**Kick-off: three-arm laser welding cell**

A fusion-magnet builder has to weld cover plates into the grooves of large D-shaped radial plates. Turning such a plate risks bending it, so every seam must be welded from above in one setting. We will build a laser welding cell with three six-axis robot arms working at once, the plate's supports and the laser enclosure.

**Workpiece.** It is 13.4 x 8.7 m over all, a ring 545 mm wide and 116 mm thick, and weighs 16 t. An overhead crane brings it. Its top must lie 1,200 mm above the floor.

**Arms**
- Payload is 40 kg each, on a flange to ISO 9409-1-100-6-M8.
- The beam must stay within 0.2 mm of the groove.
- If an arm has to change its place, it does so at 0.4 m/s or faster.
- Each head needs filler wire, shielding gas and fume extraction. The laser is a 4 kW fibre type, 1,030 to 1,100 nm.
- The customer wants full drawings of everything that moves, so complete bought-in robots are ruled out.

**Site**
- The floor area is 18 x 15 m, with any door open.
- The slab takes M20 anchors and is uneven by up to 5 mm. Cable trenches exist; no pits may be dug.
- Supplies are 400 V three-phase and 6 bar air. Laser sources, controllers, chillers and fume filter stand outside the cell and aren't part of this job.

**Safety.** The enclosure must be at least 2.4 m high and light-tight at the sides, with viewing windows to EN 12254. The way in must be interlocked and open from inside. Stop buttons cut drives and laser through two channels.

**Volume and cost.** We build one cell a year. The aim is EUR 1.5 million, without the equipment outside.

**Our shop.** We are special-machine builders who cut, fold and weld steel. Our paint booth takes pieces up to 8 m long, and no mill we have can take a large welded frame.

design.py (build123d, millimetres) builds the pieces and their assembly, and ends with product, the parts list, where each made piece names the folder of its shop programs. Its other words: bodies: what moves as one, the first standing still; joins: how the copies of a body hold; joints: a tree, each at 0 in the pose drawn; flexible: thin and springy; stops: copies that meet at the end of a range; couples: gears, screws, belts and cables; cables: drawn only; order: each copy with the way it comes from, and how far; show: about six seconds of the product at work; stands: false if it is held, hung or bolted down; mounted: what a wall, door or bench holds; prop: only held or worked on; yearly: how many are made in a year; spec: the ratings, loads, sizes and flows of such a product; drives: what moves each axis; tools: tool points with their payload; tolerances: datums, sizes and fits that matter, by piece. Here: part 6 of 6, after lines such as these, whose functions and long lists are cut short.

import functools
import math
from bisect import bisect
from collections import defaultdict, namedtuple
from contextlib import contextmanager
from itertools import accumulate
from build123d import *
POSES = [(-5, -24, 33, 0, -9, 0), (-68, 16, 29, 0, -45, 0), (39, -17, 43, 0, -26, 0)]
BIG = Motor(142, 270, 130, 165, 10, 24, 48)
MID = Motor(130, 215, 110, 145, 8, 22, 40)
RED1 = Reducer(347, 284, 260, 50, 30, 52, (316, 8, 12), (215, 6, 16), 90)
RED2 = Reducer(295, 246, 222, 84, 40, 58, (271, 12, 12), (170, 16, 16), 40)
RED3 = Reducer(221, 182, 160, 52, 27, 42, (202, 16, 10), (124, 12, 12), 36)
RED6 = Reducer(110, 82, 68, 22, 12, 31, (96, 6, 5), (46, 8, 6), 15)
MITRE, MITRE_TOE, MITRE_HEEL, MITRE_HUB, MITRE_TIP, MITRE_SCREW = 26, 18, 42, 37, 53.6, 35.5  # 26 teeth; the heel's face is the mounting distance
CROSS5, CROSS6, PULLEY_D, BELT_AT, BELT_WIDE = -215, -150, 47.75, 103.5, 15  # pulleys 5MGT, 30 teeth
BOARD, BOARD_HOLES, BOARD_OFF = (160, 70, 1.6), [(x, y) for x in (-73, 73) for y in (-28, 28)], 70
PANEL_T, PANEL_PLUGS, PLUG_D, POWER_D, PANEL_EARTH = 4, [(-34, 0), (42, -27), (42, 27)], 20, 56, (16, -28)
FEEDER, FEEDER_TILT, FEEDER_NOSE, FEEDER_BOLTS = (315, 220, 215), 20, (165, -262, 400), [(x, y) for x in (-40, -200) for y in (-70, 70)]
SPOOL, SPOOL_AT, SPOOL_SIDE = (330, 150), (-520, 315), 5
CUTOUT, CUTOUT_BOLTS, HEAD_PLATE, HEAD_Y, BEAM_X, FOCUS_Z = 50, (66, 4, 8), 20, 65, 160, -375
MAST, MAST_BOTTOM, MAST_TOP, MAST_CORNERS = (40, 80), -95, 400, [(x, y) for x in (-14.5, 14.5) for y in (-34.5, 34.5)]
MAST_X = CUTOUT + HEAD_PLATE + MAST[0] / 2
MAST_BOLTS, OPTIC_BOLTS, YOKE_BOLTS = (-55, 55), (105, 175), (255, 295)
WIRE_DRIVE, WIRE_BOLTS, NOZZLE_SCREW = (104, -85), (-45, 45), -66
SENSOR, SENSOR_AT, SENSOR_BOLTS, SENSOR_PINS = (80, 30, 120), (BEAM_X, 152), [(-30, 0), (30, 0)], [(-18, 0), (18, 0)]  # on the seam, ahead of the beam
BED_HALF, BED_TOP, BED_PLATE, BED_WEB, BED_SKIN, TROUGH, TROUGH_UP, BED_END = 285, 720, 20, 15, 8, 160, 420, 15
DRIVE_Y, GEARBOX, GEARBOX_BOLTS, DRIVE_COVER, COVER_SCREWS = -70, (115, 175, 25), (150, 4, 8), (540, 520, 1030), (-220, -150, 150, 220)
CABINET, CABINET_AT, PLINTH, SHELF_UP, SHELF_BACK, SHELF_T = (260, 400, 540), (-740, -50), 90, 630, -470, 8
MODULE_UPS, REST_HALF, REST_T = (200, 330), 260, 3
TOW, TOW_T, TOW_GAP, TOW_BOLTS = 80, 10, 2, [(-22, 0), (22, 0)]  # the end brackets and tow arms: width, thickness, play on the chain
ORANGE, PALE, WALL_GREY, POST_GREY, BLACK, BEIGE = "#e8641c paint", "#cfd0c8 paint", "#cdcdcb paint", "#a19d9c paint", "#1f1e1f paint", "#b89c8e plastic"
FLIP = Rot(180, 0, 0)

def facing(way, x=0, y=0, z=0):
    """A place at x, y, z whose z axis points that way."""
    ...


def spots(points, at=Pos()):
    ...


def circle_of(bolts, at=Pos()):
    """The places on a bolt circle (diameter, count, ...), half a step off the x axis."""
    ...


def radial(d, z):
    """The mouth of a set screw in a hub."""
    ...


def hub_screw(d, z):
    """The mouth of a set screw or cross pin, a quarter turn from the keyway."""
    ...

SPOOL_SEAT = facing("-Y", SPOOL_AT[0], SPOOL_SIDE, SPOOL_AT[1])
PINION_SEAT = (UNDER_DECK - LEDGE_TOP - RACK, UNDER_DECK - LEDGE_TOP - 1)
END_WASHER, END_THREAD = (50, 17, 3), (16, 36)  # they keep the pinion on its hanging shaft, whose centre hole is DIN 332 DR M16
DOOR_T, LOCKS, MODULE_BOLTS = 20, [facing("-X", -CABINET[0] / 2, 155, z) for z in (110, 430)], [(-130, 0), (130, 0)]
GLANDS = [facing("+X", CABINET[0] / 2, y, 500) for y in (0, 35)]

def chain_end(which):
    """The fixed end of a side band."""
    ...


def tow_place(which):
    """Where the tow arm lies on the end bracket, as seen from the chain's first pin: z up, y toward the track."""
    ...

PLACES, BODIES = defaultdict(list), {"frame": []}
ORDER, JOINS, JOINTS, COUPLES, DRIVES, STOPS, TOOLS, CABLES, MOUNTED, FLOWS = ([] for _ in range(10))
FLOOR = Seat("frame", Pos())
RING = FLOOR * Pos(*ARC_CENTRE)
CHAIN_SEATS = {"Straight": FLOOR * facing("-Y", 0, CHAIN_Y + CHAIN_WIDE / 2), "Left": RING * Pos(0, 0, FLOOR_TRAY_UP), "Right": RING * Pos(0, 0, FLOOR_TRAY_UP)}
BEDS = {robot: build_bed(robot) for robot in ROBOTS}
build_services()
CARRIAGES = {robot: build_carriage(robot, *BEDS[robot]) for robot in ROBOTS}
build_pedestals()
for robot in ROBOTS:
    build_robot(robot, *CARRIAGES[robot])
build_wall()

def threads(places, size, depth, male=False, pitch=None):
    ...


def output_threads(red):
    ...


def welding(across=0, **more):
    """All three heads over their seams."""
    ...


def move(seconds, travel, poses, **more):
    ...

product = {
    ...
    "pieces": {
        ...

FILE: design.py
        "Rod cap": {"folder": "rod_cap", "material": "aluminium 6061-T6", "finish": "aluminium"},
        "Tube spacer": {"folder": "tube_spacer", "material": "steel C45", "finish": "steel"},
        "Circlip 25": {"bought": "circlip without eyes, SW 25 x 1.2", "finish": "blackened steel", "material": "spring steel", "grams": 1.1, "flexible": True},
        "Rod spacer": {"folder": "rod_spacer", "material": "steel C45", "finish": "steel"},
        "Cross shaft": {"folder": "cross_shaft", "material": "steel C45", "finish": "steel"},
        "Bearing cartridge": {"folder": "bearing_cartridge", "material": "aluminium 6061-T6", "finish": "aluminium"},
        "Tool flange": {"folder": "tool_flange", "material": "steel C45", "finish": "steel"},
        "Tube bush": {"bought": "sintered bronze bush 15 x 19 x 20", "finish": "bronze", "material": "sintered bronze", "grams": 15},
        "Sleeve bush": {"bought": "sintered bronze bush 25 x 28 x 20", "finish": "bronze", "material": "sintered bronze", "grams": 17},
        "Thrust washer": {"bought": "sintered bronze thrust washer 25 x 40 x 2.9", "finish": "bronze", "material": "sintered bronze", "grams": 15},
        "Bearing 6002 inner": {"bought": "BEARING 6002"},
        "Bearing 6002 outer": {"bought": "BEARING 6002"},
        "Bearing 6005 inner": {"bought": "BEARING 6005"},
        "Bearing 6005 outer": {"bought": "BEARING 6005"},
        "Bearing 6806 inner": {"bought": "sealed ball bearing 6806-2RS, 30 x 42 x 7", "finish": "steel", "material": "steel", "grams": 10},
        "Bearing 6806 outer": {"bought": "sealed ball bearing 6806-2RS, 30 x 42 x 7", "finish": "steel", "material": "steel", "grams": 15},
        "Bearing 6812 inner": {"bought": "sealed ball bearing 6812-2RS, 60 x 78 x 10", "finish": "steel", "material": "steel", "grams": 40},
        "Bearing 6812 outer": {"bought": "sealed ball bearing 6812-2RS, 60 x 78 x 10", "finish": "steel", "material": "steel", "grams": 65},
        "Mitre gear": {"bought": "straight mitre gear, module 2, 26 teeth, case-hardened and lapped, bore 15 with keyway", "finish": "steel", "material": "steel", "grams": 180,
            "threads": threads([hub_screw(MITRE_HUB, MITRE_SCREW)], 6, 11)},
        "Tube mitre gear": {"bought": "straight mitre gear, module 2, 26 teeth, case-hardened and lapped, bore 25 with keyway", "finish": "steel", "material": "steel", "grams": 130,
            "threads": threads([hub_screw(MITRE_HUB, MITRE_SCREW)], 6, 6)},
        "Rod mitre gear": {"bought": "straight mitre gear, module 2, 26 teeth, case-hardened and lapped, bore 15 with pin hole", "finish": "steel", "material": "steel", "grams": 180},
        "Pulley": {"bought": "toothed pulley 5MGT, 30 teeth, bore 15 with keyway", "finish": "blackened steel", "material": "steel", "grams": 230,
            "threads": threads([hub_screw(PULLEY_D - 1.2, BELT_WIDE / 2)], 6, 15.8)},
        "Key": {"bought": "parallel key DIN 6885-3 A 5 x 3 x 16", "finish": "steel", "material": "steel", "grams": 2},
        "A5 belt": {"bought": "toothed belt 580-5MGT-15", "finish": "black rubber", "material": "rubber", "grams": 36},
        "A6 belt": {"bought": "toothed belt 450-5MGT-15", "finish": "black rubber", "material": "rubber", "grams": 28},
        "Belt tensioner": {"bought": "tension roller 22 on an eccentric M8 post", "finish": "steel", "material": "steel", "grams": 70,
            "threads": threads([Pos()], 8, 12, male=True)},
        "Middle bush": {"bought": "sintered bronze steady bush for a 15 mm shaft", "finish": "bronze", "material": "sintered bronze", "grams": 13},
        "Rod washer": {"bought": "sintered bronze thrust washer 15 x 34 x 2.9", "finish": "bronze", "material": "sintered bronze", "grams": 14},
        "Column grommet": {"bought": "rubber grommet sleeve 50 x 58.5 x 24", "finish": "black rubber", "material": "rubber", "grams": 21},
        "Elbow grommet": {"bought": "rubber grommet sleeve 38 x 45.5 x 46", "finish": "black rubber", "material": "rubber", "grams": 27},
        "A1 seal": {"bought": "radial shaft seal 65 x 80 x 8, FKM", "finish": "black rubber", "material": "rubber FKM", "grams": 25},
        "Tube seal": {"bought": "radial shaft seal 25 x 35 x 7, FKM", "finish": "black rubber", "material": "rubber FKM", "grams": 6},
        "Rod seal": {"bought": "rotary lip seal 15 x 19 x 3, FKM", "finish": "black rubber", "material": "rubber FKM", "grams": 1},
        "O-ring 35x1.5": {"bought": "ORING 35x1.5"},
        "O-ring 110x3": {"bought": "ORING 110x3"},
        "O-ring 186x2": {"bought": "ORING 186x2"},
        "O-ring 290x3": {"bought": "ORING 290x3"},
        "O-ring 73x1.5": {"bought": "ORING 73x1.5"},
        "O-ring 113x2": {"bought": "ORING 113x2"},
        "O-ring 133x2": {"bought": "ORING 133x2"},
        "Large motor case": {"bought": "AC servo motor 400 V 6 kW 25 Nm 19 A, 6000 rpm at most, with shaft seal, 24 V brake and resolver", "finish": ORANGE, "material": "aluminium", "grams": 3600},
        "Large motor stator": {"bought": "AC servo motor 400 V 6 kW 25 Nm 19 A, 6000 rpm at most, with shaft seal, 24 V brake and resolver", "finish": "copper", "material": "steel", "grams": 5700},
        "Large motor rotor": {"bought": "AC servo motor 400 V 6 kW 25 Nm 19 A, 6000 rpm at most, with shaft seal, 24 V brake and resolver", "finish": "steel", "material": "steel", "grams": 3000},
        "Large motor brake": {"bought": "AC servo motor 400 V 6 kW 25 Nm 19 A, 6000 rpm at most, with shaft seal, 24 V brake and resolver", "finish": "blackened steel", "material": "steel", "grams": 1650},
        "Large motor resolver": {"bought": "AC servo motor 400 V 6 kW 25 Nm 19 A, 6000 rpm at most, with shaft seal, 24 V brake and resolver", "finish": "brass", "material": "steel", "grams": 300},
        "Large motor cap": {"bought": "AC servo motor 400 V 6 kW 25 Nm 19 A, 6000 rpm at most, with shaft seal, 24 V brake and resolver", "finish": ORANGE, "material": "aluminium", "grams": 750},
        "Middle motor case": {"bought": "AC servo motor 400 V 3 kW 11 Nm 8 A, 6000 rpm at most, with shaft seal, 24 V brake and resolver", "finish": ORANGE, "material": "aluminium", "grams": 2400},
        "Middle motor stator": {"bought": "AC servo motor 400 V 3 kW 11 Nm 8 A, 6000 rpm at most, with shaft seal, 24 V brake and resolver", "finish": "copper", "material": "steel", "grams": 3800},
        "Middle motor rotor": {"bought": "AC servo motor 400 V 3 kW 11 Nm 8 A, 6000 rpm at most, with shaft seal, 24 V brake and resolver", "finish": "steel", "material": "steel", "grams": 2000},
        "Middle motor brake": {"bought": "AC servo motor 400 V 3 kW 11 Nm 8 A, 6000 rpm at most, with shaft seal, 24 V brake and resolver", "finish": "blackened steel", "material": "steel", "grams": 1100},
        "Middle motor resolver": {"bought": "AC servo motor 400 V 3 kW 11 Nm 8 A, 6000 rpm at most, with shaft seal, 24 V brake and resolver", "finish": "brass", "material": "steel", "grams": 200},
        "Middle motor cap": {"bought": "AC servo motor 400 V 3 kW 11 Nm 8 A, 6000 rpm at most, with shaft seal, 24 V brake and resolver", "finish": ORANGE, "material": "aluminium", "grams": 500},
        "Small motor case": {"bought": "AC servo motor 400 V 1 kW 3.2 Nm 2.6 A, 6000 rpm at most, with shaft seal, 24 V brake and resolver", "finish": ORANGE, "material": "aluminium", "grams": 864},
        "Small motor stator": {"bought": "AC servo motor 400 V 1 kW 3.2 Nm 2.6 A, 6000 rpm at most, with shaft seal, 24 V brake and resolver", "finish": "copper", "material": "steel", "grams": 1368},
        "Small motor rotor": {"bought": "AC servo motor 400 V 1 kW 3.2 Nm 2.6 A, 6000 rpm at most, with shaft seal, 24 V brake and resolver", "finish": "steel", "material": "steel", "grams": 720},
        "Small motor brake": {"bought": "AC servo motor 400 V 1 kW 3.2 Nm 2.6 A, 6000 rpm at most, with shaft seal, 24 V brake and resolver", "finish": "blackened steel", "material": "steel", "grams": 396},
        "Small motor resolver": {"bought": "AC servo motor 400 V 1 kW 3.2 Nm 2.6 A, 6000 rpm at most, with shaft seal, 24 V brake and resolver", "finish": "brass", "material": "steel", "grams": 72},
        "Small motor cap": {"bought": "AC servo motor 400 V 1 kW 3.2 Nm 2.6 A, 6000 rpm at most, with shaft seal, 24 V brake and resolver", "finish": ORANGE, "material": "aluminium", "grams": 180},
        "A1 reducer case": {"bought": "hollow cycloidal reducer RV-200C, 34.86:1, 1960 Nm, with centre and input gear", "finish": ORANGE, "material": "steel", "grams": 14000},
        "A1 reducer output": {"bought": "hollow cycloidal reducer RV-200C, 34.86:1, 1960 Nm, with centre and input gear", "finish": "steel", "material": "steel", "grams": 36400,
            "threads": output_threads(RED1)},
        "A1 reducer input": {"bought": "hollow cycloidal reducer RV-200C, 34.86:1, 1960 Nm, with centre and input gear", "finish": "blackened steel", "material": "steel", "grams": 5600},
        "A2 reducer case": {"bought": "cycloidal reducer RV-380N, 185:1, 3720 Nm, with motor flange", "finish": ORANGE, "material": "steel", "grams": 18480,
            "threads": threads(circle_of((BIG.pcd, 4), Pos(0, 0, -RED2.back) * FLIP), BIG.screw, 16)},
        "A2 reducer output": {"bought": "cycloidal reducer RV-380N, 185:1, 3720 Nm, with motor flange", "finish": "steel", "material": "steel", "grams": 24200,
            "threads": output_threads(RED2)},
        "A2 reducer input": {"bought": "cycloidal reducer RV-380N, 185:1, 3720 Nm, with motor flange", "finish": "blackened steel", "material": "steel", "grams": 1200},
        "A3 reducer case": {"bought": "cycloidal reducer RV-125N, 145.61:1, 1225 Nm, with motor flange", "finish": ORANGE, "material": "steel", "grams": 6720,
            "threads": threads(circle_of((MID.pcd, 4), Pos(0, 0, -RED3.back) * FLIP), MID.screw, 16)},
        "A3 reducer output": {"bought": "cycloidal reducer RV-125N, 145.61:1, 1225 Nm, with motor flange", "finish": "steel", "material": "steel", "grams": 8800,
            "threads": output_threads(RED3)},
        "A3 reducer input": {"bought": "cycloidal reducer RV-125N, 145.61:1, 1225 Nm, with motor flange", "finish": "blackened steel", "material": "steel", "grams": 600},
        "A4 reducer case": {"bought": "hollow cycloidal reducer RV-50C, 32.54:1, 490 Nm, with input sleeve", "finish": ORANGE, "material": "steel", "grams": 6132},
        "A4 reducer output": {"bought": "hollow cycloidal reducer RV-50C, 32.54:1, 490 Nm, with input sleeve", "finish": "steel", "material": "steel", "grams": 8030},
        "A4 reducer input": {"bought": "hollow cycloidal reducer RV-50C, 32.54:1, 490 Nm, with input sleeve", "finish": "blackened steel", "material": "steel", "grams": 1500},
        "A5 reducer case": {"bought": "cycloidal reducer RV-25N, 41:1, 245 Nm", "finish": ORANGE, "material": "steel", "grams": 1596},
        "A5 reducer output": {"bought": "cycloidal reducer RV-25N, 41:1, 245 Nm", "finish": "steel", "material": "steel", "grams": 2090},
        "A5 reducer input": {"bought": "cycloidal reducer RV-25N, 41:1, 245 Nm", "finish": "blackened steel", "material": "steel", "grams": 110},
        "A6 reducer case": {"bought": "cycloidal reducer size 110, 33:1, 122 Nm, 244 Nm peak, with a roller bearing for 740 Nm of tilt", "finish": ORANGE, "material": "steel", "grams": 1100},
        "A6 reducer output": {"bought": "cycloidal reducer size 110, 33:1, 122 Nm, 244 Nm peak, with a roller bearing for 740 Nm of tilt", "finish": "steel", "material": "steel", "grams": 1450,
            "threads": output_threads(RED6)},
        "A6 reducer input": {"bought": "cycloidal reducer size 110, 33:1, 122 Nm, 244 Nm peak, with a roller bearing for 740 Nm of tilt", "finish": "blackened steel", "material": "steel", "grams": 130},
        "A1 input gear": {"bought": "hardened input gear, module 2.5, 18 teeth", "finish": "steel", "material": "steel", "grams": 180},
        "Connector panel": {"folder": "connector_panel", "material": "mild steel S235", "finish": ORANGE},
        "Panel socket": {"bought": "keyed circular panel socket M20, 630 V 35 A", "finish": "nickel", "material": "brass", "grams": 90,
            "threads": threads([Pos()], PLUG_D, 12, male=True, pitch=1.5)},
        "Board spacer": {"bought": "hexagon spacer M4 x 70, male and female", "finish": "brass", "material": "brass", "grams": 22,
            "threads": threads([Pos()], 4, PANEL_T, male=True) + threads([Pos(0, 0, BOARD_OFF)], 4, 10)},
        "Measuring board": {"folder": "measuring_board", "material": "FR4", "finish": "green plastic"},
        "Feeder bracket": {"folder": "feeder_bracket", "material": "aluminium 5052-H32", "finish": PALE},
        "Feeder shelf": {"folder": "feeder_shelf", "material": "aluminium 5052-H32", "finish": PALE},
        "Wire feeder": {"bought": "cold wire feeder 42 V 100 W with an arm for a 300 mm spool", "finish": "#2f5fb0 paint", "material": "steel", "grams": 9000,
            "threads": threads(spots(FEEDER_BOLTS, FLIP), 8, 16) + threads([SPOOL_SEAT], 20, 22)},
        "Spool case": {"bought": "spool case on an M20 spindle, with 7 kg of wire", "finish": "#2b2b2e plastic", "material": "PP", "grams": 8000,
            "threads": threads([Pos(0, 0, -SPOOL[1] / 2)], 20, 20, male=True)},
        "Hose yoke": {"folder": "hose_yoke", "material": "PA12", "finish": "black plastic"},
        "Carrier clamp": {"folder": "carrier_clamp", "material": "PA12", "finish": "black plastic"},
        "Hose mast": {"folder": "hose_mast", "material": "aluminium 5052-H32", "finish": BLACK},
        "Head strap": {"folder": "head_strap", "material": "aluminium 5052-H32", "finish": BLACK},
        "Link strap": {"folder": "link_strap", "material": "aluminium 5052-H32", "finish": BLACK},
        "Head hose": {"bought": "wire-reinforced polyurethane fume hose for 63 mm spigots", "finish": BEIGE, "material": "TPU", "grams": 450},
        "Wide washer": {"bought": "wide washer ISO 7093, 6.4 x 18", "finish": "zinc steel", "material": "steel", "grams": 3},
        "Washer M8": {"bought": "ISO7089 M8"},
        "Air fitting": {"bought": "push-in fitting M10 with sealing ring, for 8 mm tube", "finish": "nickel", "material": "brass", "grams": 14,
            "threads": threads([Pos()], 10, 10, male=True)},
        "Feed seal": {"bought": "ORING 9x1.5"},
        "Earth stud": {"bought": "earth stud M4 with ring lug and lock washer", "finish": "brass", "material": "brass", "grams": 8,
            "threads": threads([Pos()], 4, PANEL_T, male=True)},
        "Power socket": {"bought": "keyed flange socket size 56, 630 V, 7 poles of 40 A and 24 of 13 A", "finish": "nickel", "material": "zinc", "grams": 420},
        "Hose clip": {"bought": "hose clip DIN 3017, band 60-80 x 9", "finish": "stainless steel", "material": "stainless steel 304", "grams": 25},
        "Link carrier": {"bought": "jointed cable carrier 70, 0.45 m", "finish": "black plastic", "material": "PA6", "grams": 600},
        "Outer tray carrier": {"bought": "jointed cable carrier 70, 2.2 m", "finish": "black plastic", "material": "PA6", "grams": 2800},
        "Inner tray carrier": {"bought": "jointed cable carrier 70, 1.4 m", "finish": "black plastic", "material": "PA6", "grams": 1800},
        "Collision cutout": {"bought": "collision sensor 24 V, ISO 9409-1-100-6-M8", "finish": "black anodised aluminium", "material": "aluminium", "grams": 1400,
            "threads": threads(circle_of(CUTOUT_BOLTS, Pos(0, 0, CUTOUT)), 8, 18)},
        "Head plate": {"folder": "head_plate", "material": "aluminium 6061-T6", "finish": "aluminium"},
        "Head mast": {"folder": "head_mast", "material": "aluminium 6063-T6", "finish": "aluminium"},
        "Cross jet": {"folder": "cross_jet", "material": "aluminium 6061-T6", "finish": "aluminium"},
        "Welding optics": {"bought": "laser welding optics for a 4 kW fibre, focal length 350, working distance 286, water cooled", "finish": "aluminium", "material": "aluminium", "grams": 5200,
            "threads": threads([facing("-X", MAST_X + MAST[0] / 2, 0, z) for z in OPTIC_BOLTS], 8, 18)},
        "Wire drive": {"bought": "push-pull wire drive 42 V 40 W", "finish": "#2b2b2e plastic", "material": "aluminium", "grams": 1900,
            "threads": threads([facing("-X", CUTOUT + HEAD_PLATE - WIRE_DRIVE[0], 0, z) for z in WIRE_BOLTS], 8, 14) + threads([Pos(0, 0, 300)], 20, 22) + threads([radial(62, NOZZLE_SCREW)], 6, 26)},
        "Wire drive elbow": {"bought": "conduit elbow M20", "finish": "grey plastic", "material": "PA6", "grams": 250,
            "threads": threads([Pos()], 20, 20, male=True)},
        "Wire nozzle": {"folder": "wire_nozzle", "material": "copper", "finish": "copper"},
        "Seam sensor": {"bought": "laser seam sensor 24 V 8 W", "finish": "black anodised aluminium", "material": "aluminium", "grams": 650,
            "threads": threads(spots(SENSOR_BOLTS), 6, 14)},
        "Hood left": {"folder": "hood_left", "material": "aluminium 5052-H32", "finish": PALE},
        "Hood right": {"folder": "hood_right", "material": "aluminium 5052-H32", "finish": PALE},
        "Hood end": {"folder": "hood_end", "material": "aluminium 5052-H32", "finish": PALE},
        "Hose spigot": {"folder": "hose_spigot", "material": "aluminium 6063-T6", "finish": PALE},
        "Straight sole": {"folder": "straight_sole", "material": "mild steel S235", "finish": PALE},
        "Straight trough floor": {"folder": "straight_trough_floor", "material": "mild steel S235", "finish": PALE},
        "Straight ledge": {"folder": "straight_ledge", "material": "mild steel S235", "finish": PALE},
        "Straight deck": {"folder": "straight_deck", "material": "mild steel S235", "finish": PALE},
        "Straight rack": {"bought": "straight rack and pinion set, module 4, hardened and ground", "finish": "blackened steel", "material": "steel", "grams": 11100},
        "Straight pinion": {"bought": "straight rack and pinion set, module 4, hardened and ground", "finish": "steel", "material": "steel", "grams": 1100},
        "Curved sole": {"folder": "curved_sole", "material": "mild steel S235", "finish": PALE},
        "Curved trough floor": {"folder": "curved_trough_floor", "material": "mild steel S235", "finish": PALE},
        "Curved ledge": {"folder": "curved_ledge", "material": "mild steel S235", "finish": PALE},
        "Curved deck": {"folder": "curved_deck", "material": "mild steel S235", "finish": PALE},
        "Curved rack": {"bought": "curved rack and pinion set, module 4, hardened and ground", "finish": "blackened steel", "material": "steel", "grams": 11100},
        "Curved pinion": {"bought": "curved rack and pinion set, module 4, hardened and ground", "finish": "steel", "material": "steel", "grams": 1100},
        "Straight web": {"folder": "straight_web", "material": "mild steel S235", "finish": PALE},
        "Straight trough wall": {"folder": "straight_trough_wall", "material": "mild steel S235", "finish": PALE},
        "Straight cap": {"folder": "straight_cap", "material": "mild steel S235", "finish": PALE},
        "Straight rail": {"folder": "straight_rail", "material": "alloy steel 42CrMo4", "finish": "steel"},
        "Straight chock": {"bought": "steel-filled epoxy chocking resin, 130 MPa in compression", "finish": "grey plastic", "material": "epoxy resin", "grams": 3200},
        "Outer web": {"folder": "outer_web", "material": "mild steel S235", "finish": PALE},
        "Outer trough wall": {"folder": "outer_trough_wall", "material": "mild steel S235", "finish": PALE},
        "Outer cap": {"folder": "outer_cap", "material": "mild steel S235", "finish": PALE},
        "Outer rail": {"folder": "outer_rail", "material": "alloy steel 42CrMo4", "finish": "steel"},
        "Outer chock": {"bought": "steel-filled epoxy chocking resin, 130 MPa in compression", "finish": "grey plastic", "material": "epoxy resin", "grams": 3000},
        "Inner web": {"folder": "inner_web", "material": "mild steel S235", "finish": PALE},
        "Inner trough wall": {"folder": "inner_trough_wall", "material": "mild steel S235", "finish": PALE},
        "Inner cap": {"folder": "inner_cap", "material": "mild steel S235", "finish": PALE},
        "Inner rail": {"folder": "inner_rail", "material": "alloy steel 42CrMo4", "finish": "steel"},
        "Inner chock": {"bought": "steel-filled epoxy chocking resin, 130 MPa in compression", "finish": "grey plastic", "material": "epoxy resin", "grams": 2700},
        "Web strip": {"folder": "web_strip", "material": "mild steel S235", "finish": "#8c8a84 paint"},
        "Bulkhead": {"folder": "bulkhead", "material": "mild steel S235", "finish": PALE},
        "Bed end": {"folder": "bed_end", "material": "mild steel S235", "finish": PALE},
        "Splice plate": {"folder": "splice_plate", "material": "mild steel S235", "finish": PALE},
        "Buffer bracket": {"folder": "buffer_bracket", "material": "mild steel S235", "finish": BLACK},
        "Levelling anchor": {"bought": "levelling anchor M20", "finish": "blackened steel", "material": "steel", "grams": 700,
            "threads": threads([Pos(0, 0, BED_PLATE)], 20, BED_PLATE, male=True)},
        "Buffer": {"bought": "polyurethane buffer 70 x 70 with M12 stud", "finish": "#8a3a34 plastic", "material": "polyurethane", "grams": 330,
            "threads": threads([Pos()], 12, 18, male=True)},
        "Roller block": {"folder": "roller_block", "material": "steel C45", "finish": "blackened steel"},
        "Cam follower": {"bought": "cam follower KRE52, needle roller on an M20 x 1.5 stud with eccentric collar", "finish": "steel", "material": "steel", "grams": 470,
            "threads": threads([Pos(0, 0, -18)], 20, 23, male=True, pitch=1.5)},
        "Roller nut": {"bought": "ISO4035 M20x1.5"},
        "Switch flag": {"folder": "switch_flag", "material": "mild steel S235", "finish": PALE},
        "Track gearbox case": {"bought": "planetary gearbox size 115, 25:1, 400 Nm peak", "finish": "blackened steel", "material": "steel", "grams": 7000,
            "threads": threads(circle_of((MID.pcd, 4), Pos(0, 0, -GEARBOX[2]) * FLIP), MID.screw, 16)},
        "Track gearbox input": {"bought": "planetary gearbox size 115, 25:1, 400 Nm peak", "finish": "steel", "material": "steel", "grams": 1500},
        "Track gearbox output": {"bought": "planetary gearbox size 115, 25:1, 400 Nm peak", "finish": "steel", "material": "steel", "grams": 2400,
            "threads": threads([Pos(0, 0, PINION_SEAT[1])], *END_THREAD)},
        "End washer": {"bought": "wide washer ISO 7093, 17 x 50", "finish": "zinc steel", "material": "steel", "grams": 41},
        "Limit switch": {"bought": "overtravel proximity sensor 24 V, two channels, range 10 mm", "finish": "black plastic", "material": "PBT", "grams": 150},
        "Drive cover": {"folder": "drive_cover", "material": "mild steel S235", "finish": BLACK},
        "Drive plate": {"folder": "drive_plate", "material": "mild steel S235", "finish": BLACK},
        "Tray floor": {"folder": "tray_floor", "material": "mild steel S235", "finish": PALE},
        "Tray leg": {"folder": "tray_leg", "material": "mild steel S235", "finish": PALE},
        "Tray outer wall": {"folder": "tray_outer_wall", "material": "mild steel S235", "finish": PALE},
        "Tray middle wall": {"folder": "tray_middle_wall", "material": "mild steel S235", "finish": PALE},
        "Tray inner wall": {"folder": "tray_inner_wall", "material": "mild steel S235", "finish": PALE},
        "Rest side": {"folder": "rest_side", "material": "mild steel S235", "finish": PALE},
        "Rest floor": {"folder": "rest_floor", "material": "mild steel S235", "finish": PALE},
        "Cabinet shelf": {"folder": "cabinet_shelf", "material": "mild steel S235", "finish": PALE},
        "Plinth": {"folder": "plinth", "material": "mild steel S235", "finish": PALE},
        "Tow arm": {"folder": "tow_arm", "material": "mild steel S235", "finish": PALE},
        "Tow plate": {"folder": "tow_plate", "material": "mild steel S235", "finish": PALE},
        "Cabinet": {"bought": "sheet steel enclosure 400 x 540 x 260, IP66", "finish": "#ecebe8 paint", "material": "steel", "grams": 11000,
            "threads": threads([at for z in MODULE_UPS for at in spots(MODULE_BOLTS, facing("-X", CABINET[0] / 2 - 12, 0, z))], 6, 10) + threads([at * Pos(0, 0, -3) for at in LOCKS], 8, 27) + threads(GLANDS, 16, 12, pitch=1.5)},
        "Cabinet door": {"bought": "sheet steel enclosure 400 x 540 x 260, IP66", "finish": "#ecebe8 paint", "material": "steel", "grams": 3000},
        "Cabinet lock": {"bought": "sheet steel enclosure 400 x 540 x 260, IP66", "finish": "black plastic", "material": "PA6", "grams": 30,
            "threads": threads([Pos()], 8, 16, male=True)},
        "Gland": {"bought": "cable gland M16 x 1.5 with strain relief", "finish": "grey plastic", "material": "PA6", "grams": 9,
            "threads": threads([Pos()], 16, 12, male=True, pitch=1.5)},
        "Valve terminal": {"bought": "valve terminal 24 V 12 W, eight valves, 6 bar", "finish": "aluminium", "material": "aluminium", "grams": 1800},
        "Field module": {"bought": "fieldbus input and output module 24 V 10 W with safe inputs", "finish": "grey plastic", "material": "PBT", "grams": 900},
        "Straight chain band": {"bought": "energy chain 90 x 380, straight track", "finish": "#1d1d20 plastic", "material": "PA6-GF30", "grams": 12000,
            "threads": threads([chain_end("Straight")], 8, 24)},
        "Straight chain bar": {"bought": "energy chain 90 x 380, straight track", "finish": "#e8e8e6 paint", "material": "aluminium", "grams": 450},
        "Straight chain bracket": {"bought": "energy chain 90 x 380, straight track", "finish": "zinc steel", "material": "steel", "grams": 3600,
            "threads": threads(spots(TOW_BOLTS, tow_place("Straight")), 8, TOW_T)},
        "Left chain band": {"bought": "energy chain 90 x 380, left track", "finish": "#d6d6cf plastic", "material": "PA6-GF30", "grams": 10000,
            "threads": threads([chain_end("Left")], 8, 24)},
        "Left chain bar": {"bought": "energy chain 90 x 380, left track", "finish": "#e8e8e6 paint", "material": "aluminium", "grams": 450},
        "Left chain bracket": {"bought": "energy chain 90 x 380, left track", "finish": "zinc steel", "material": "steel", "grams": 2900,
            "threads": threads(spots(TOW_BOLTS, tow_place("Left")), 8, TOW_T)},
        "Right chain band": {"bought": "energy chain 90 x 380, right track", "finish": "#d6d6cf plastic", "material": "PA6-GF30", "grams": 10000,
            "threads": threads([chain_end("Right")], 8, 24)},
        "Right chain bar": {"bought": "energy chain 90 x 380, right track", "finish": "#e8e8e6 paint", "material": "aluminium", "grams": 450},
        "Right chain bracket": {"bought": "energy chain 90 x 380, right track", "finish": "zinc steel", "material": "steel", "grams": 2900,
            "threads": threads(spots(TOW_BOLTS, tow_place("Right")), 8, TOW_T)},
        "Chain trough": {"folder": "chain_trough", "material": "mild steel S235", "finish": PALE},
        "Duct cover": {"folder": "duct_cover", "material": "mild steel S235", "finish": PALE},
        "Left floor tray": {"folder": "left_floor_tray", "material": "mild steel S235", "finish": PALE},
        "Right floor tray": {"folder": "right_floor_tray", "material": "mild steel S235", "finish": PALE},
        "Floor tray inner rim": {"folder": "floor_tray_inner_rim", "material": "mild steel S235", "finish": PALE},
        "Floor tray outer rim": {"folder": "floor_tray_outer_rim", "material": "mild steel S235", "finish": PALE},
        "Tray foot": {"folder": "tray_foot", "material": "mild steel S235", "finish": PALE},
        "Chain lug": {"folder": "chain_lug", "material": "mild steel S235", "finish": PALE},
        "Chain guard": {"folder": "chain_guard", "material": "mild steel S235", "finish": PALE},
        "Curved guard": {"folder": "curved_guard", "material": "mild steel S235", "finish": PALE},
        "Radial plate": {"bought": "the customer's radial plate, 13.4 x 8.7 m", "finish": "stainless steel", "material": "stainless steel 316", "grams": 16000000,
            "prop": True},
        "Pedestal sole": {"folder": "pedestal_sole", "material": "mild steel S235", "finish": BLACK},
        "Pedestal plate": {"folder": "pedestal_plate", "material": "mild steel S235", "finish": BLACK},
        "Pedestal top": {"folder": "pedestal_top", "material": "mild steel S235", "finish": BLACK},
        "Pedestal box": {"folder": "pedestal_box", "material": "mild steel S235", "finish": WALL_GREY},
        "Pedestal web": {"folder": "pedestal_web", "material": "mild steel S235", "finish": WALL_GREY},
        "Pedestal slide": {"folder": "pedestal_slide", "material": "mild steel S235", "finish": BLACK},
        "Pedestal leg": {"folder": "pedestal_leg", "material": "mild steel S235", "finish": BLACK},
        "Pedestal pad": {"folder": "pedestal_pad", "material": "mild steel S235", "finish": "#4a484b paint"},
        "Post": {"folder": "post", "material": "mild steel S235", "finish": POST_GREY},
        "Front post": {"folder": "front_post", "material": "mild steel S235", "finish": POST_GREY},
        "Post strip": {"folder": "post_strip", "material": "mild steel S235", "finish": WALL_GREY},
        "Corner strip": {"folder": "corner_strip", "material": "mild steel S235", "finish": WALL_GREY},
        "Hinge post strip": {"folder": "hinge_post_strip", "material": "mild steel S235", "finish": WALL_GREY},
        "Lock post strip": {"folder": "lock_post_strip", "material": "mild steel S235", "finish": WALL_GREY},

        "Post foot": {"folder": "post_foot", "material": "mild steel S235", "finish": POST_GREY},
        "Post gusset": {"folder": "post_gusset", "material": "mild steel S235", "finish": POST_GREY},
        "Post cap": {"folder": "post_cap", "material": "mild steel S235", "finish": POST_GREY},
        "Low pan 860": {"folder": "low_pan_860", "material": "mild steel S235", "finish": WALL_GREY},
        "Skirt 860": {"folder": "skirt_860", "material": "mild steel S235", "finish": WALL_GREY},
        "High pan 860": {"folder": "high_pan_860", "material": "mild steel S235", "finish": WALL_GREY},
        "Low pan 980": {"folder": "low_pan_980", "material": "mild steel S235", "finish": WALL_GREY},
        "Skirt 980": {"folder": "skirt_980", "material": "mild steel S235", "finish": WALL_GREY},
        "Low pan 1170": {"folder": "low_pan_1170", "material": "mild steel S235", "finish": WALL_GREY},
        "Skirt 1170": {"folder": "skirt_1170", "material": "mild steel S235", "finish": WALL_GREY},
        "High pan 1170": {"folder": "high_pan_1170", "material": "mild steel S235", "finish": WALL_GREY},
        "Low pan 1300": {"folder": "low_pan_1300", "material": "mild steel S235", "finish": WALL_GREY},
        "Skirt 1300": {"folder": "skirt_1300", "material": "mild steel S235", "finish": WALL_GREY},
        "Low pan 1530": {"folder": "low_pan_1530", "material": "mild steel S235", "finish": WALL_GREY},
        "Skirt 1530": {"folder": "skirt_1530", "material": "mild steel S235", "finish": WALL_GREY},
        "High pan 1530": {"folder": "high_pan_1530", "material": "mild steel S235", "finish": WALL_GREY},
        "Low pan 1720": {"folder": "low_pan_1720", "material": "mild steel S235", "finish": WALL_GREY},
        "Skirt 1720": {"folder": "skirt_1720", "material": "mild steel S235", "finish": WALL_GREY},
        "High pan 1720": {"folder": "high_pan_1720", "material": "mild steel S235", "finish": WALL_GREY},
        "Low pan 1860": {"folder": "low_pan_1860", "material": "mild steel S235", "finish": WALL_GREY},
        "Skirt 1860": {"folder": "skirt_1860", "material": "mild steel S235", "finish": WALL_GREY},
        "High pan 1860": {"folder": "high_pan_1860", "material": "mild steel S235", "finish": WALL_GREY},
        "Large window pan 1720": {"folder": "large_window_pan_1720", "material": "mild steel S235", "finish": WALL_GREY},
        "Large window": {"bought": "certified laser safety window 930 x 440 x 5, OD 7 at 1030 to 1100 nm, EN 12254", "finish": "#3f6414 plastic", "material": "acrylic", "grams": 2430},
        "Middle window pan 980": {"folder": "middle_window_pan_980", "material": "mild steel S235", "finish": WALL_GREY},
        "Middle window": {"bought": "certified laser safety window 800 x 410 x 5, OD 7 at 1030 to 1100 nm, EN 12254", "finish": "#3f6414 plastic", "material": "acrylic", "grams": 1950},
        "Small window pan 980": {"folder": "small_window_pan_980", "material": "mild steel S235", "finish": WALL_GREY},
        "Small window": {"bought": "certified laser safety window 500 x 275 x 5, OD 7 at 1030 to 1100 nm, EN 12254", "finish": "#3f6414 plastic", "material": "acrylic", "grams": 820},
        "Small window pan 1300": {"folder": "small_window_pan_1300", "material": "mild steel S235", "finish": WALL_GREY},
        "Dowel 12x30": {"bought": "ISO2338 12x30"},
        "Dowel 8x16": {"bought": "ISO2338 8x16"},
        "Dowel 8x60": {"bought": "ISO2338 8x60"},
        "Dowel 5x30": {"bought": "ISO2338 5x30"},
        "Tapping screw": {"bought": "TAPPING 4.8x13"},
        "Wall pad": {"folder": "wall_pad", "material": "mild steel S235", "finish": WALL_GREY},
        "Teach pendant": {"bought": "teach pendant 24 V 10 W with a two-channel emergency stop button", "finish": "#55565a plastic", "material": "ABS", "grams": 1300},
        "Door lock": {"bought": "guard lock 24 V 8 W with two safety contacts and escape release", "finish": "black plastic", "material": "PBT", "grams": 600},
        "Door bolt": {"bought": "guard lock 24 V 8 W with two safety contacts and escape release", "finish": "#d8c030 paint", "material": "steel", "grams": 220},
        "Door keeper": {"folder": "door_keeper", "material": "mild steel S235", "finish": POST_GREY},
        "Hinge lap": {"folder": "hinge_lap", "material": "mild steel S235", "finish": WALL_GREY},
        "Lock lap": {"folder": "lock_lap", "material": "mild steel S235", "finish": WALL_GREY},
        "Door jamb": {"folder": "door_jamb", "material": "mild steel S235", "finish": POST_GREY},
        "Door sill": {"folder": "door_sill", "material": "mild steel S235", "finish": POST_GREY},
        "Hinge pin": {"bought": "weld-on hinge 100 with a 10 mm pin", "finish": POST_GREY, "material": "mild steel S235", "grams": 400},
        "Hinge eye": {"bought": "weld-on hinge 100 with a 10 mm pin", "finish": POST_GREY, "material": "mild steel S235", "grams": 400},
        "Stop box": {"bought": "button box 24 V with a two-channel emergency stop button, start and reset", "finish": "#8c8e92 paint", "material": "aluminium", "grams": 700},
        "Light seal": {"bought": "self-adhesive silicone foam cord 12, flame retardant", "finish": "#a19d9c plastic", "material": "foam", "grams": 60},
        "Cable clip": {"bought": "self-adhesive cable clip for a 6 mm cable", "finish": "white plastic", "material": "PA6", "grams": 5},
        "Countersunk screw M12x45": {"bought": "ISO10642 M12x45"},
        "Screw M4x8": {"bought": "ISO4762 M4x8"},
        "Screw M5x16": {"bought": "ISO4762 M5x16"},
        "Screw M5x20": {"bought": "ISO4762 M5x20"},
        "Screw M5x25": {"bought": "ISO4762 M5x25"},
        "Screw M5x30": {"bought": "ISO4762 M5x30"},
        "Screw M6x8": {"bought": "ISO4762 M6x8"},
        "Screw M6x12": {"bought": "ISO4762 M6x12"},
        "Screw M6x16": {"bought": "ISO4762 M6x16"},
        "Screw M6x20": {"bought": "ISO4762 M6x20"},
        "Screw M6x25": {"bought": "ISO4762 M6x25"},
        "Screw M6x30": {"bought": "ISO4762 M6x30"},
        "Screw M6x35": {"bought": "ISO4762 M6x35"},
        "Screw M8x20": {"bought": "ISO4762 M8x20"},
        "Screw M8x25": {"bought": "ISO4762 M8x25"},
        "Screw M8x30": {"bought": "ISO4762 M8x30"},
        "Screw M8x35": {"bought": "ISO4762 M8x35"},
        "Screw M8x50": {"bought": "ISO4762 M8x50"},
        "Screw M8x55": {"bought": "ISO4762 M8x55"},
        "Screw M10x25": {"bought": "ISO4762 M10x25"},
        "Screw M10x40": {"bought": "ISO4762 M10x40"},
        "Screw M10x45": {"bought": "ISO4762 M10x45"},
        "Screw M10x55": {"bought": "ISO4762 M10x55"},
        "Screw M12x30": {"bought": "ISO4762 M12x30"},
        "Screw M12x40": {"bought": "ISO4762 M12x40"},
        "Screw M12x45": {"bought": "ISO4762 M12x45"},
        "Screw M12x50": {"bought": "ISO4762 M12x50"},
        "Screw M12x60": {"bought": "ISO4762 M12x60"},
        "Screw M16x30": {"bought": "ISO4762 M16x30"},
        "Screw M16x50": {"bought": "ISO4762 M16x50"},
        "Screw M16x55": {"bought": "ISO4762 M16x55"},
        "Set screw M6x6": {"bought": "ISO4026 M6x6"},
        "Set screw M6x8": {"bought": "ISO4026 M6x8"},
        "Set screw M8x8": {"bought": "ISO4026 M8x8"},
        "Set screw M12x12": {"bought": "ISO4026 M12x12"},
    },
    "bodies": BODIES,
    "joins": JOINS,
    "joints": JOINTS,
    "stops": STOPS,
    "couples": COUPLES,
    "drives": DRIVES,
    "tools": TOOLS,
    # These pairs are screwed together and set true, their dowel holes are reamed through both, and they are marked as pairs
    "tolerances": {"together": [["Splice plate", "Straight web"], *([f"{kind} rack", f"{kind} ledge"] for kind in ("Straight", "Curved")),
                                *([piece, f"{kind} deck"] for piece in ("Base", "Drive plate", "Roller block") for kind in ("Straight", "Curved"))]},
    # Rails, for each robot from its controller outside the wall, under the duct covers and through its energy chain:
    #   servo, 400 V from seven channels: A1 and A2 19 A (38 peak), A3 and track 8 A (21 peak), A4 to A6 2.6 A (8 peak)
    #   brakes, 24 V 6 A from the brake output, two cores in each motor's power lead
    #   controls, 24 V 4 A from the controller's supply; the measuring board makes 12 V 0.4 A and 5 V 0.25 A from it
    #   wire feed, 42 V 4 A from the feeder's supply
    #   each rail has its fuse or breaker in the controller, which is left out
    # A1 to A6: power and brake by the 22 mm cable to the power socket (its earth core to the panel's stud), and on by a lead of 14, 11 or 9 mm each; resolvers by 5 mm leads
    #   to J2 to J7 of the measuring board, which has a driver and a converter for each and keeps the turn counts; its supply and serial line leave by J1 and the first small socket.
    # Track: power and brake by a 14 mm cable along the deck; resolver by a 6 mm lead to the other small socket and J8;
    #   limit switch by a 5 mm lead to a safe input of the field module.
    # Feeder, wire drive, seam sensor and collision cutout: from the field module through the cable carrier, with fibre, water, air, gas
    #   and the head's earth lead. The wire drive's lead and the gas go on from the feeder inside the wire conduit.
    # The stop buttons of pendant and stop box, the door lock, limit switches and collision cutouts open both channels of the controllers' safety boards,
    #   whose contactors cut the servo rail, the brakes' release and the laser.
    # The safety boards let the laser fire only while the head points down at the plate.
    "cables": CABLES,
    "order": ORDER,
    "show": [move(0.9, 0, welding(lift=300)), move(0.5, 0, welding()), move(2.6, 3700, welding(), steady=True),
             move(0.7, 3700, welding(110, lift=450, lean=15)), move(1.5, 0, POSES)],
    "stands": False,
    "mounted": MOUNTED,  # rods in the floor, not drawn, hold beds, pedestals and posts; trays and duct covers lie by their weight
    "spec": {"grams": 25_000_000, "flows": FLOWS},
}
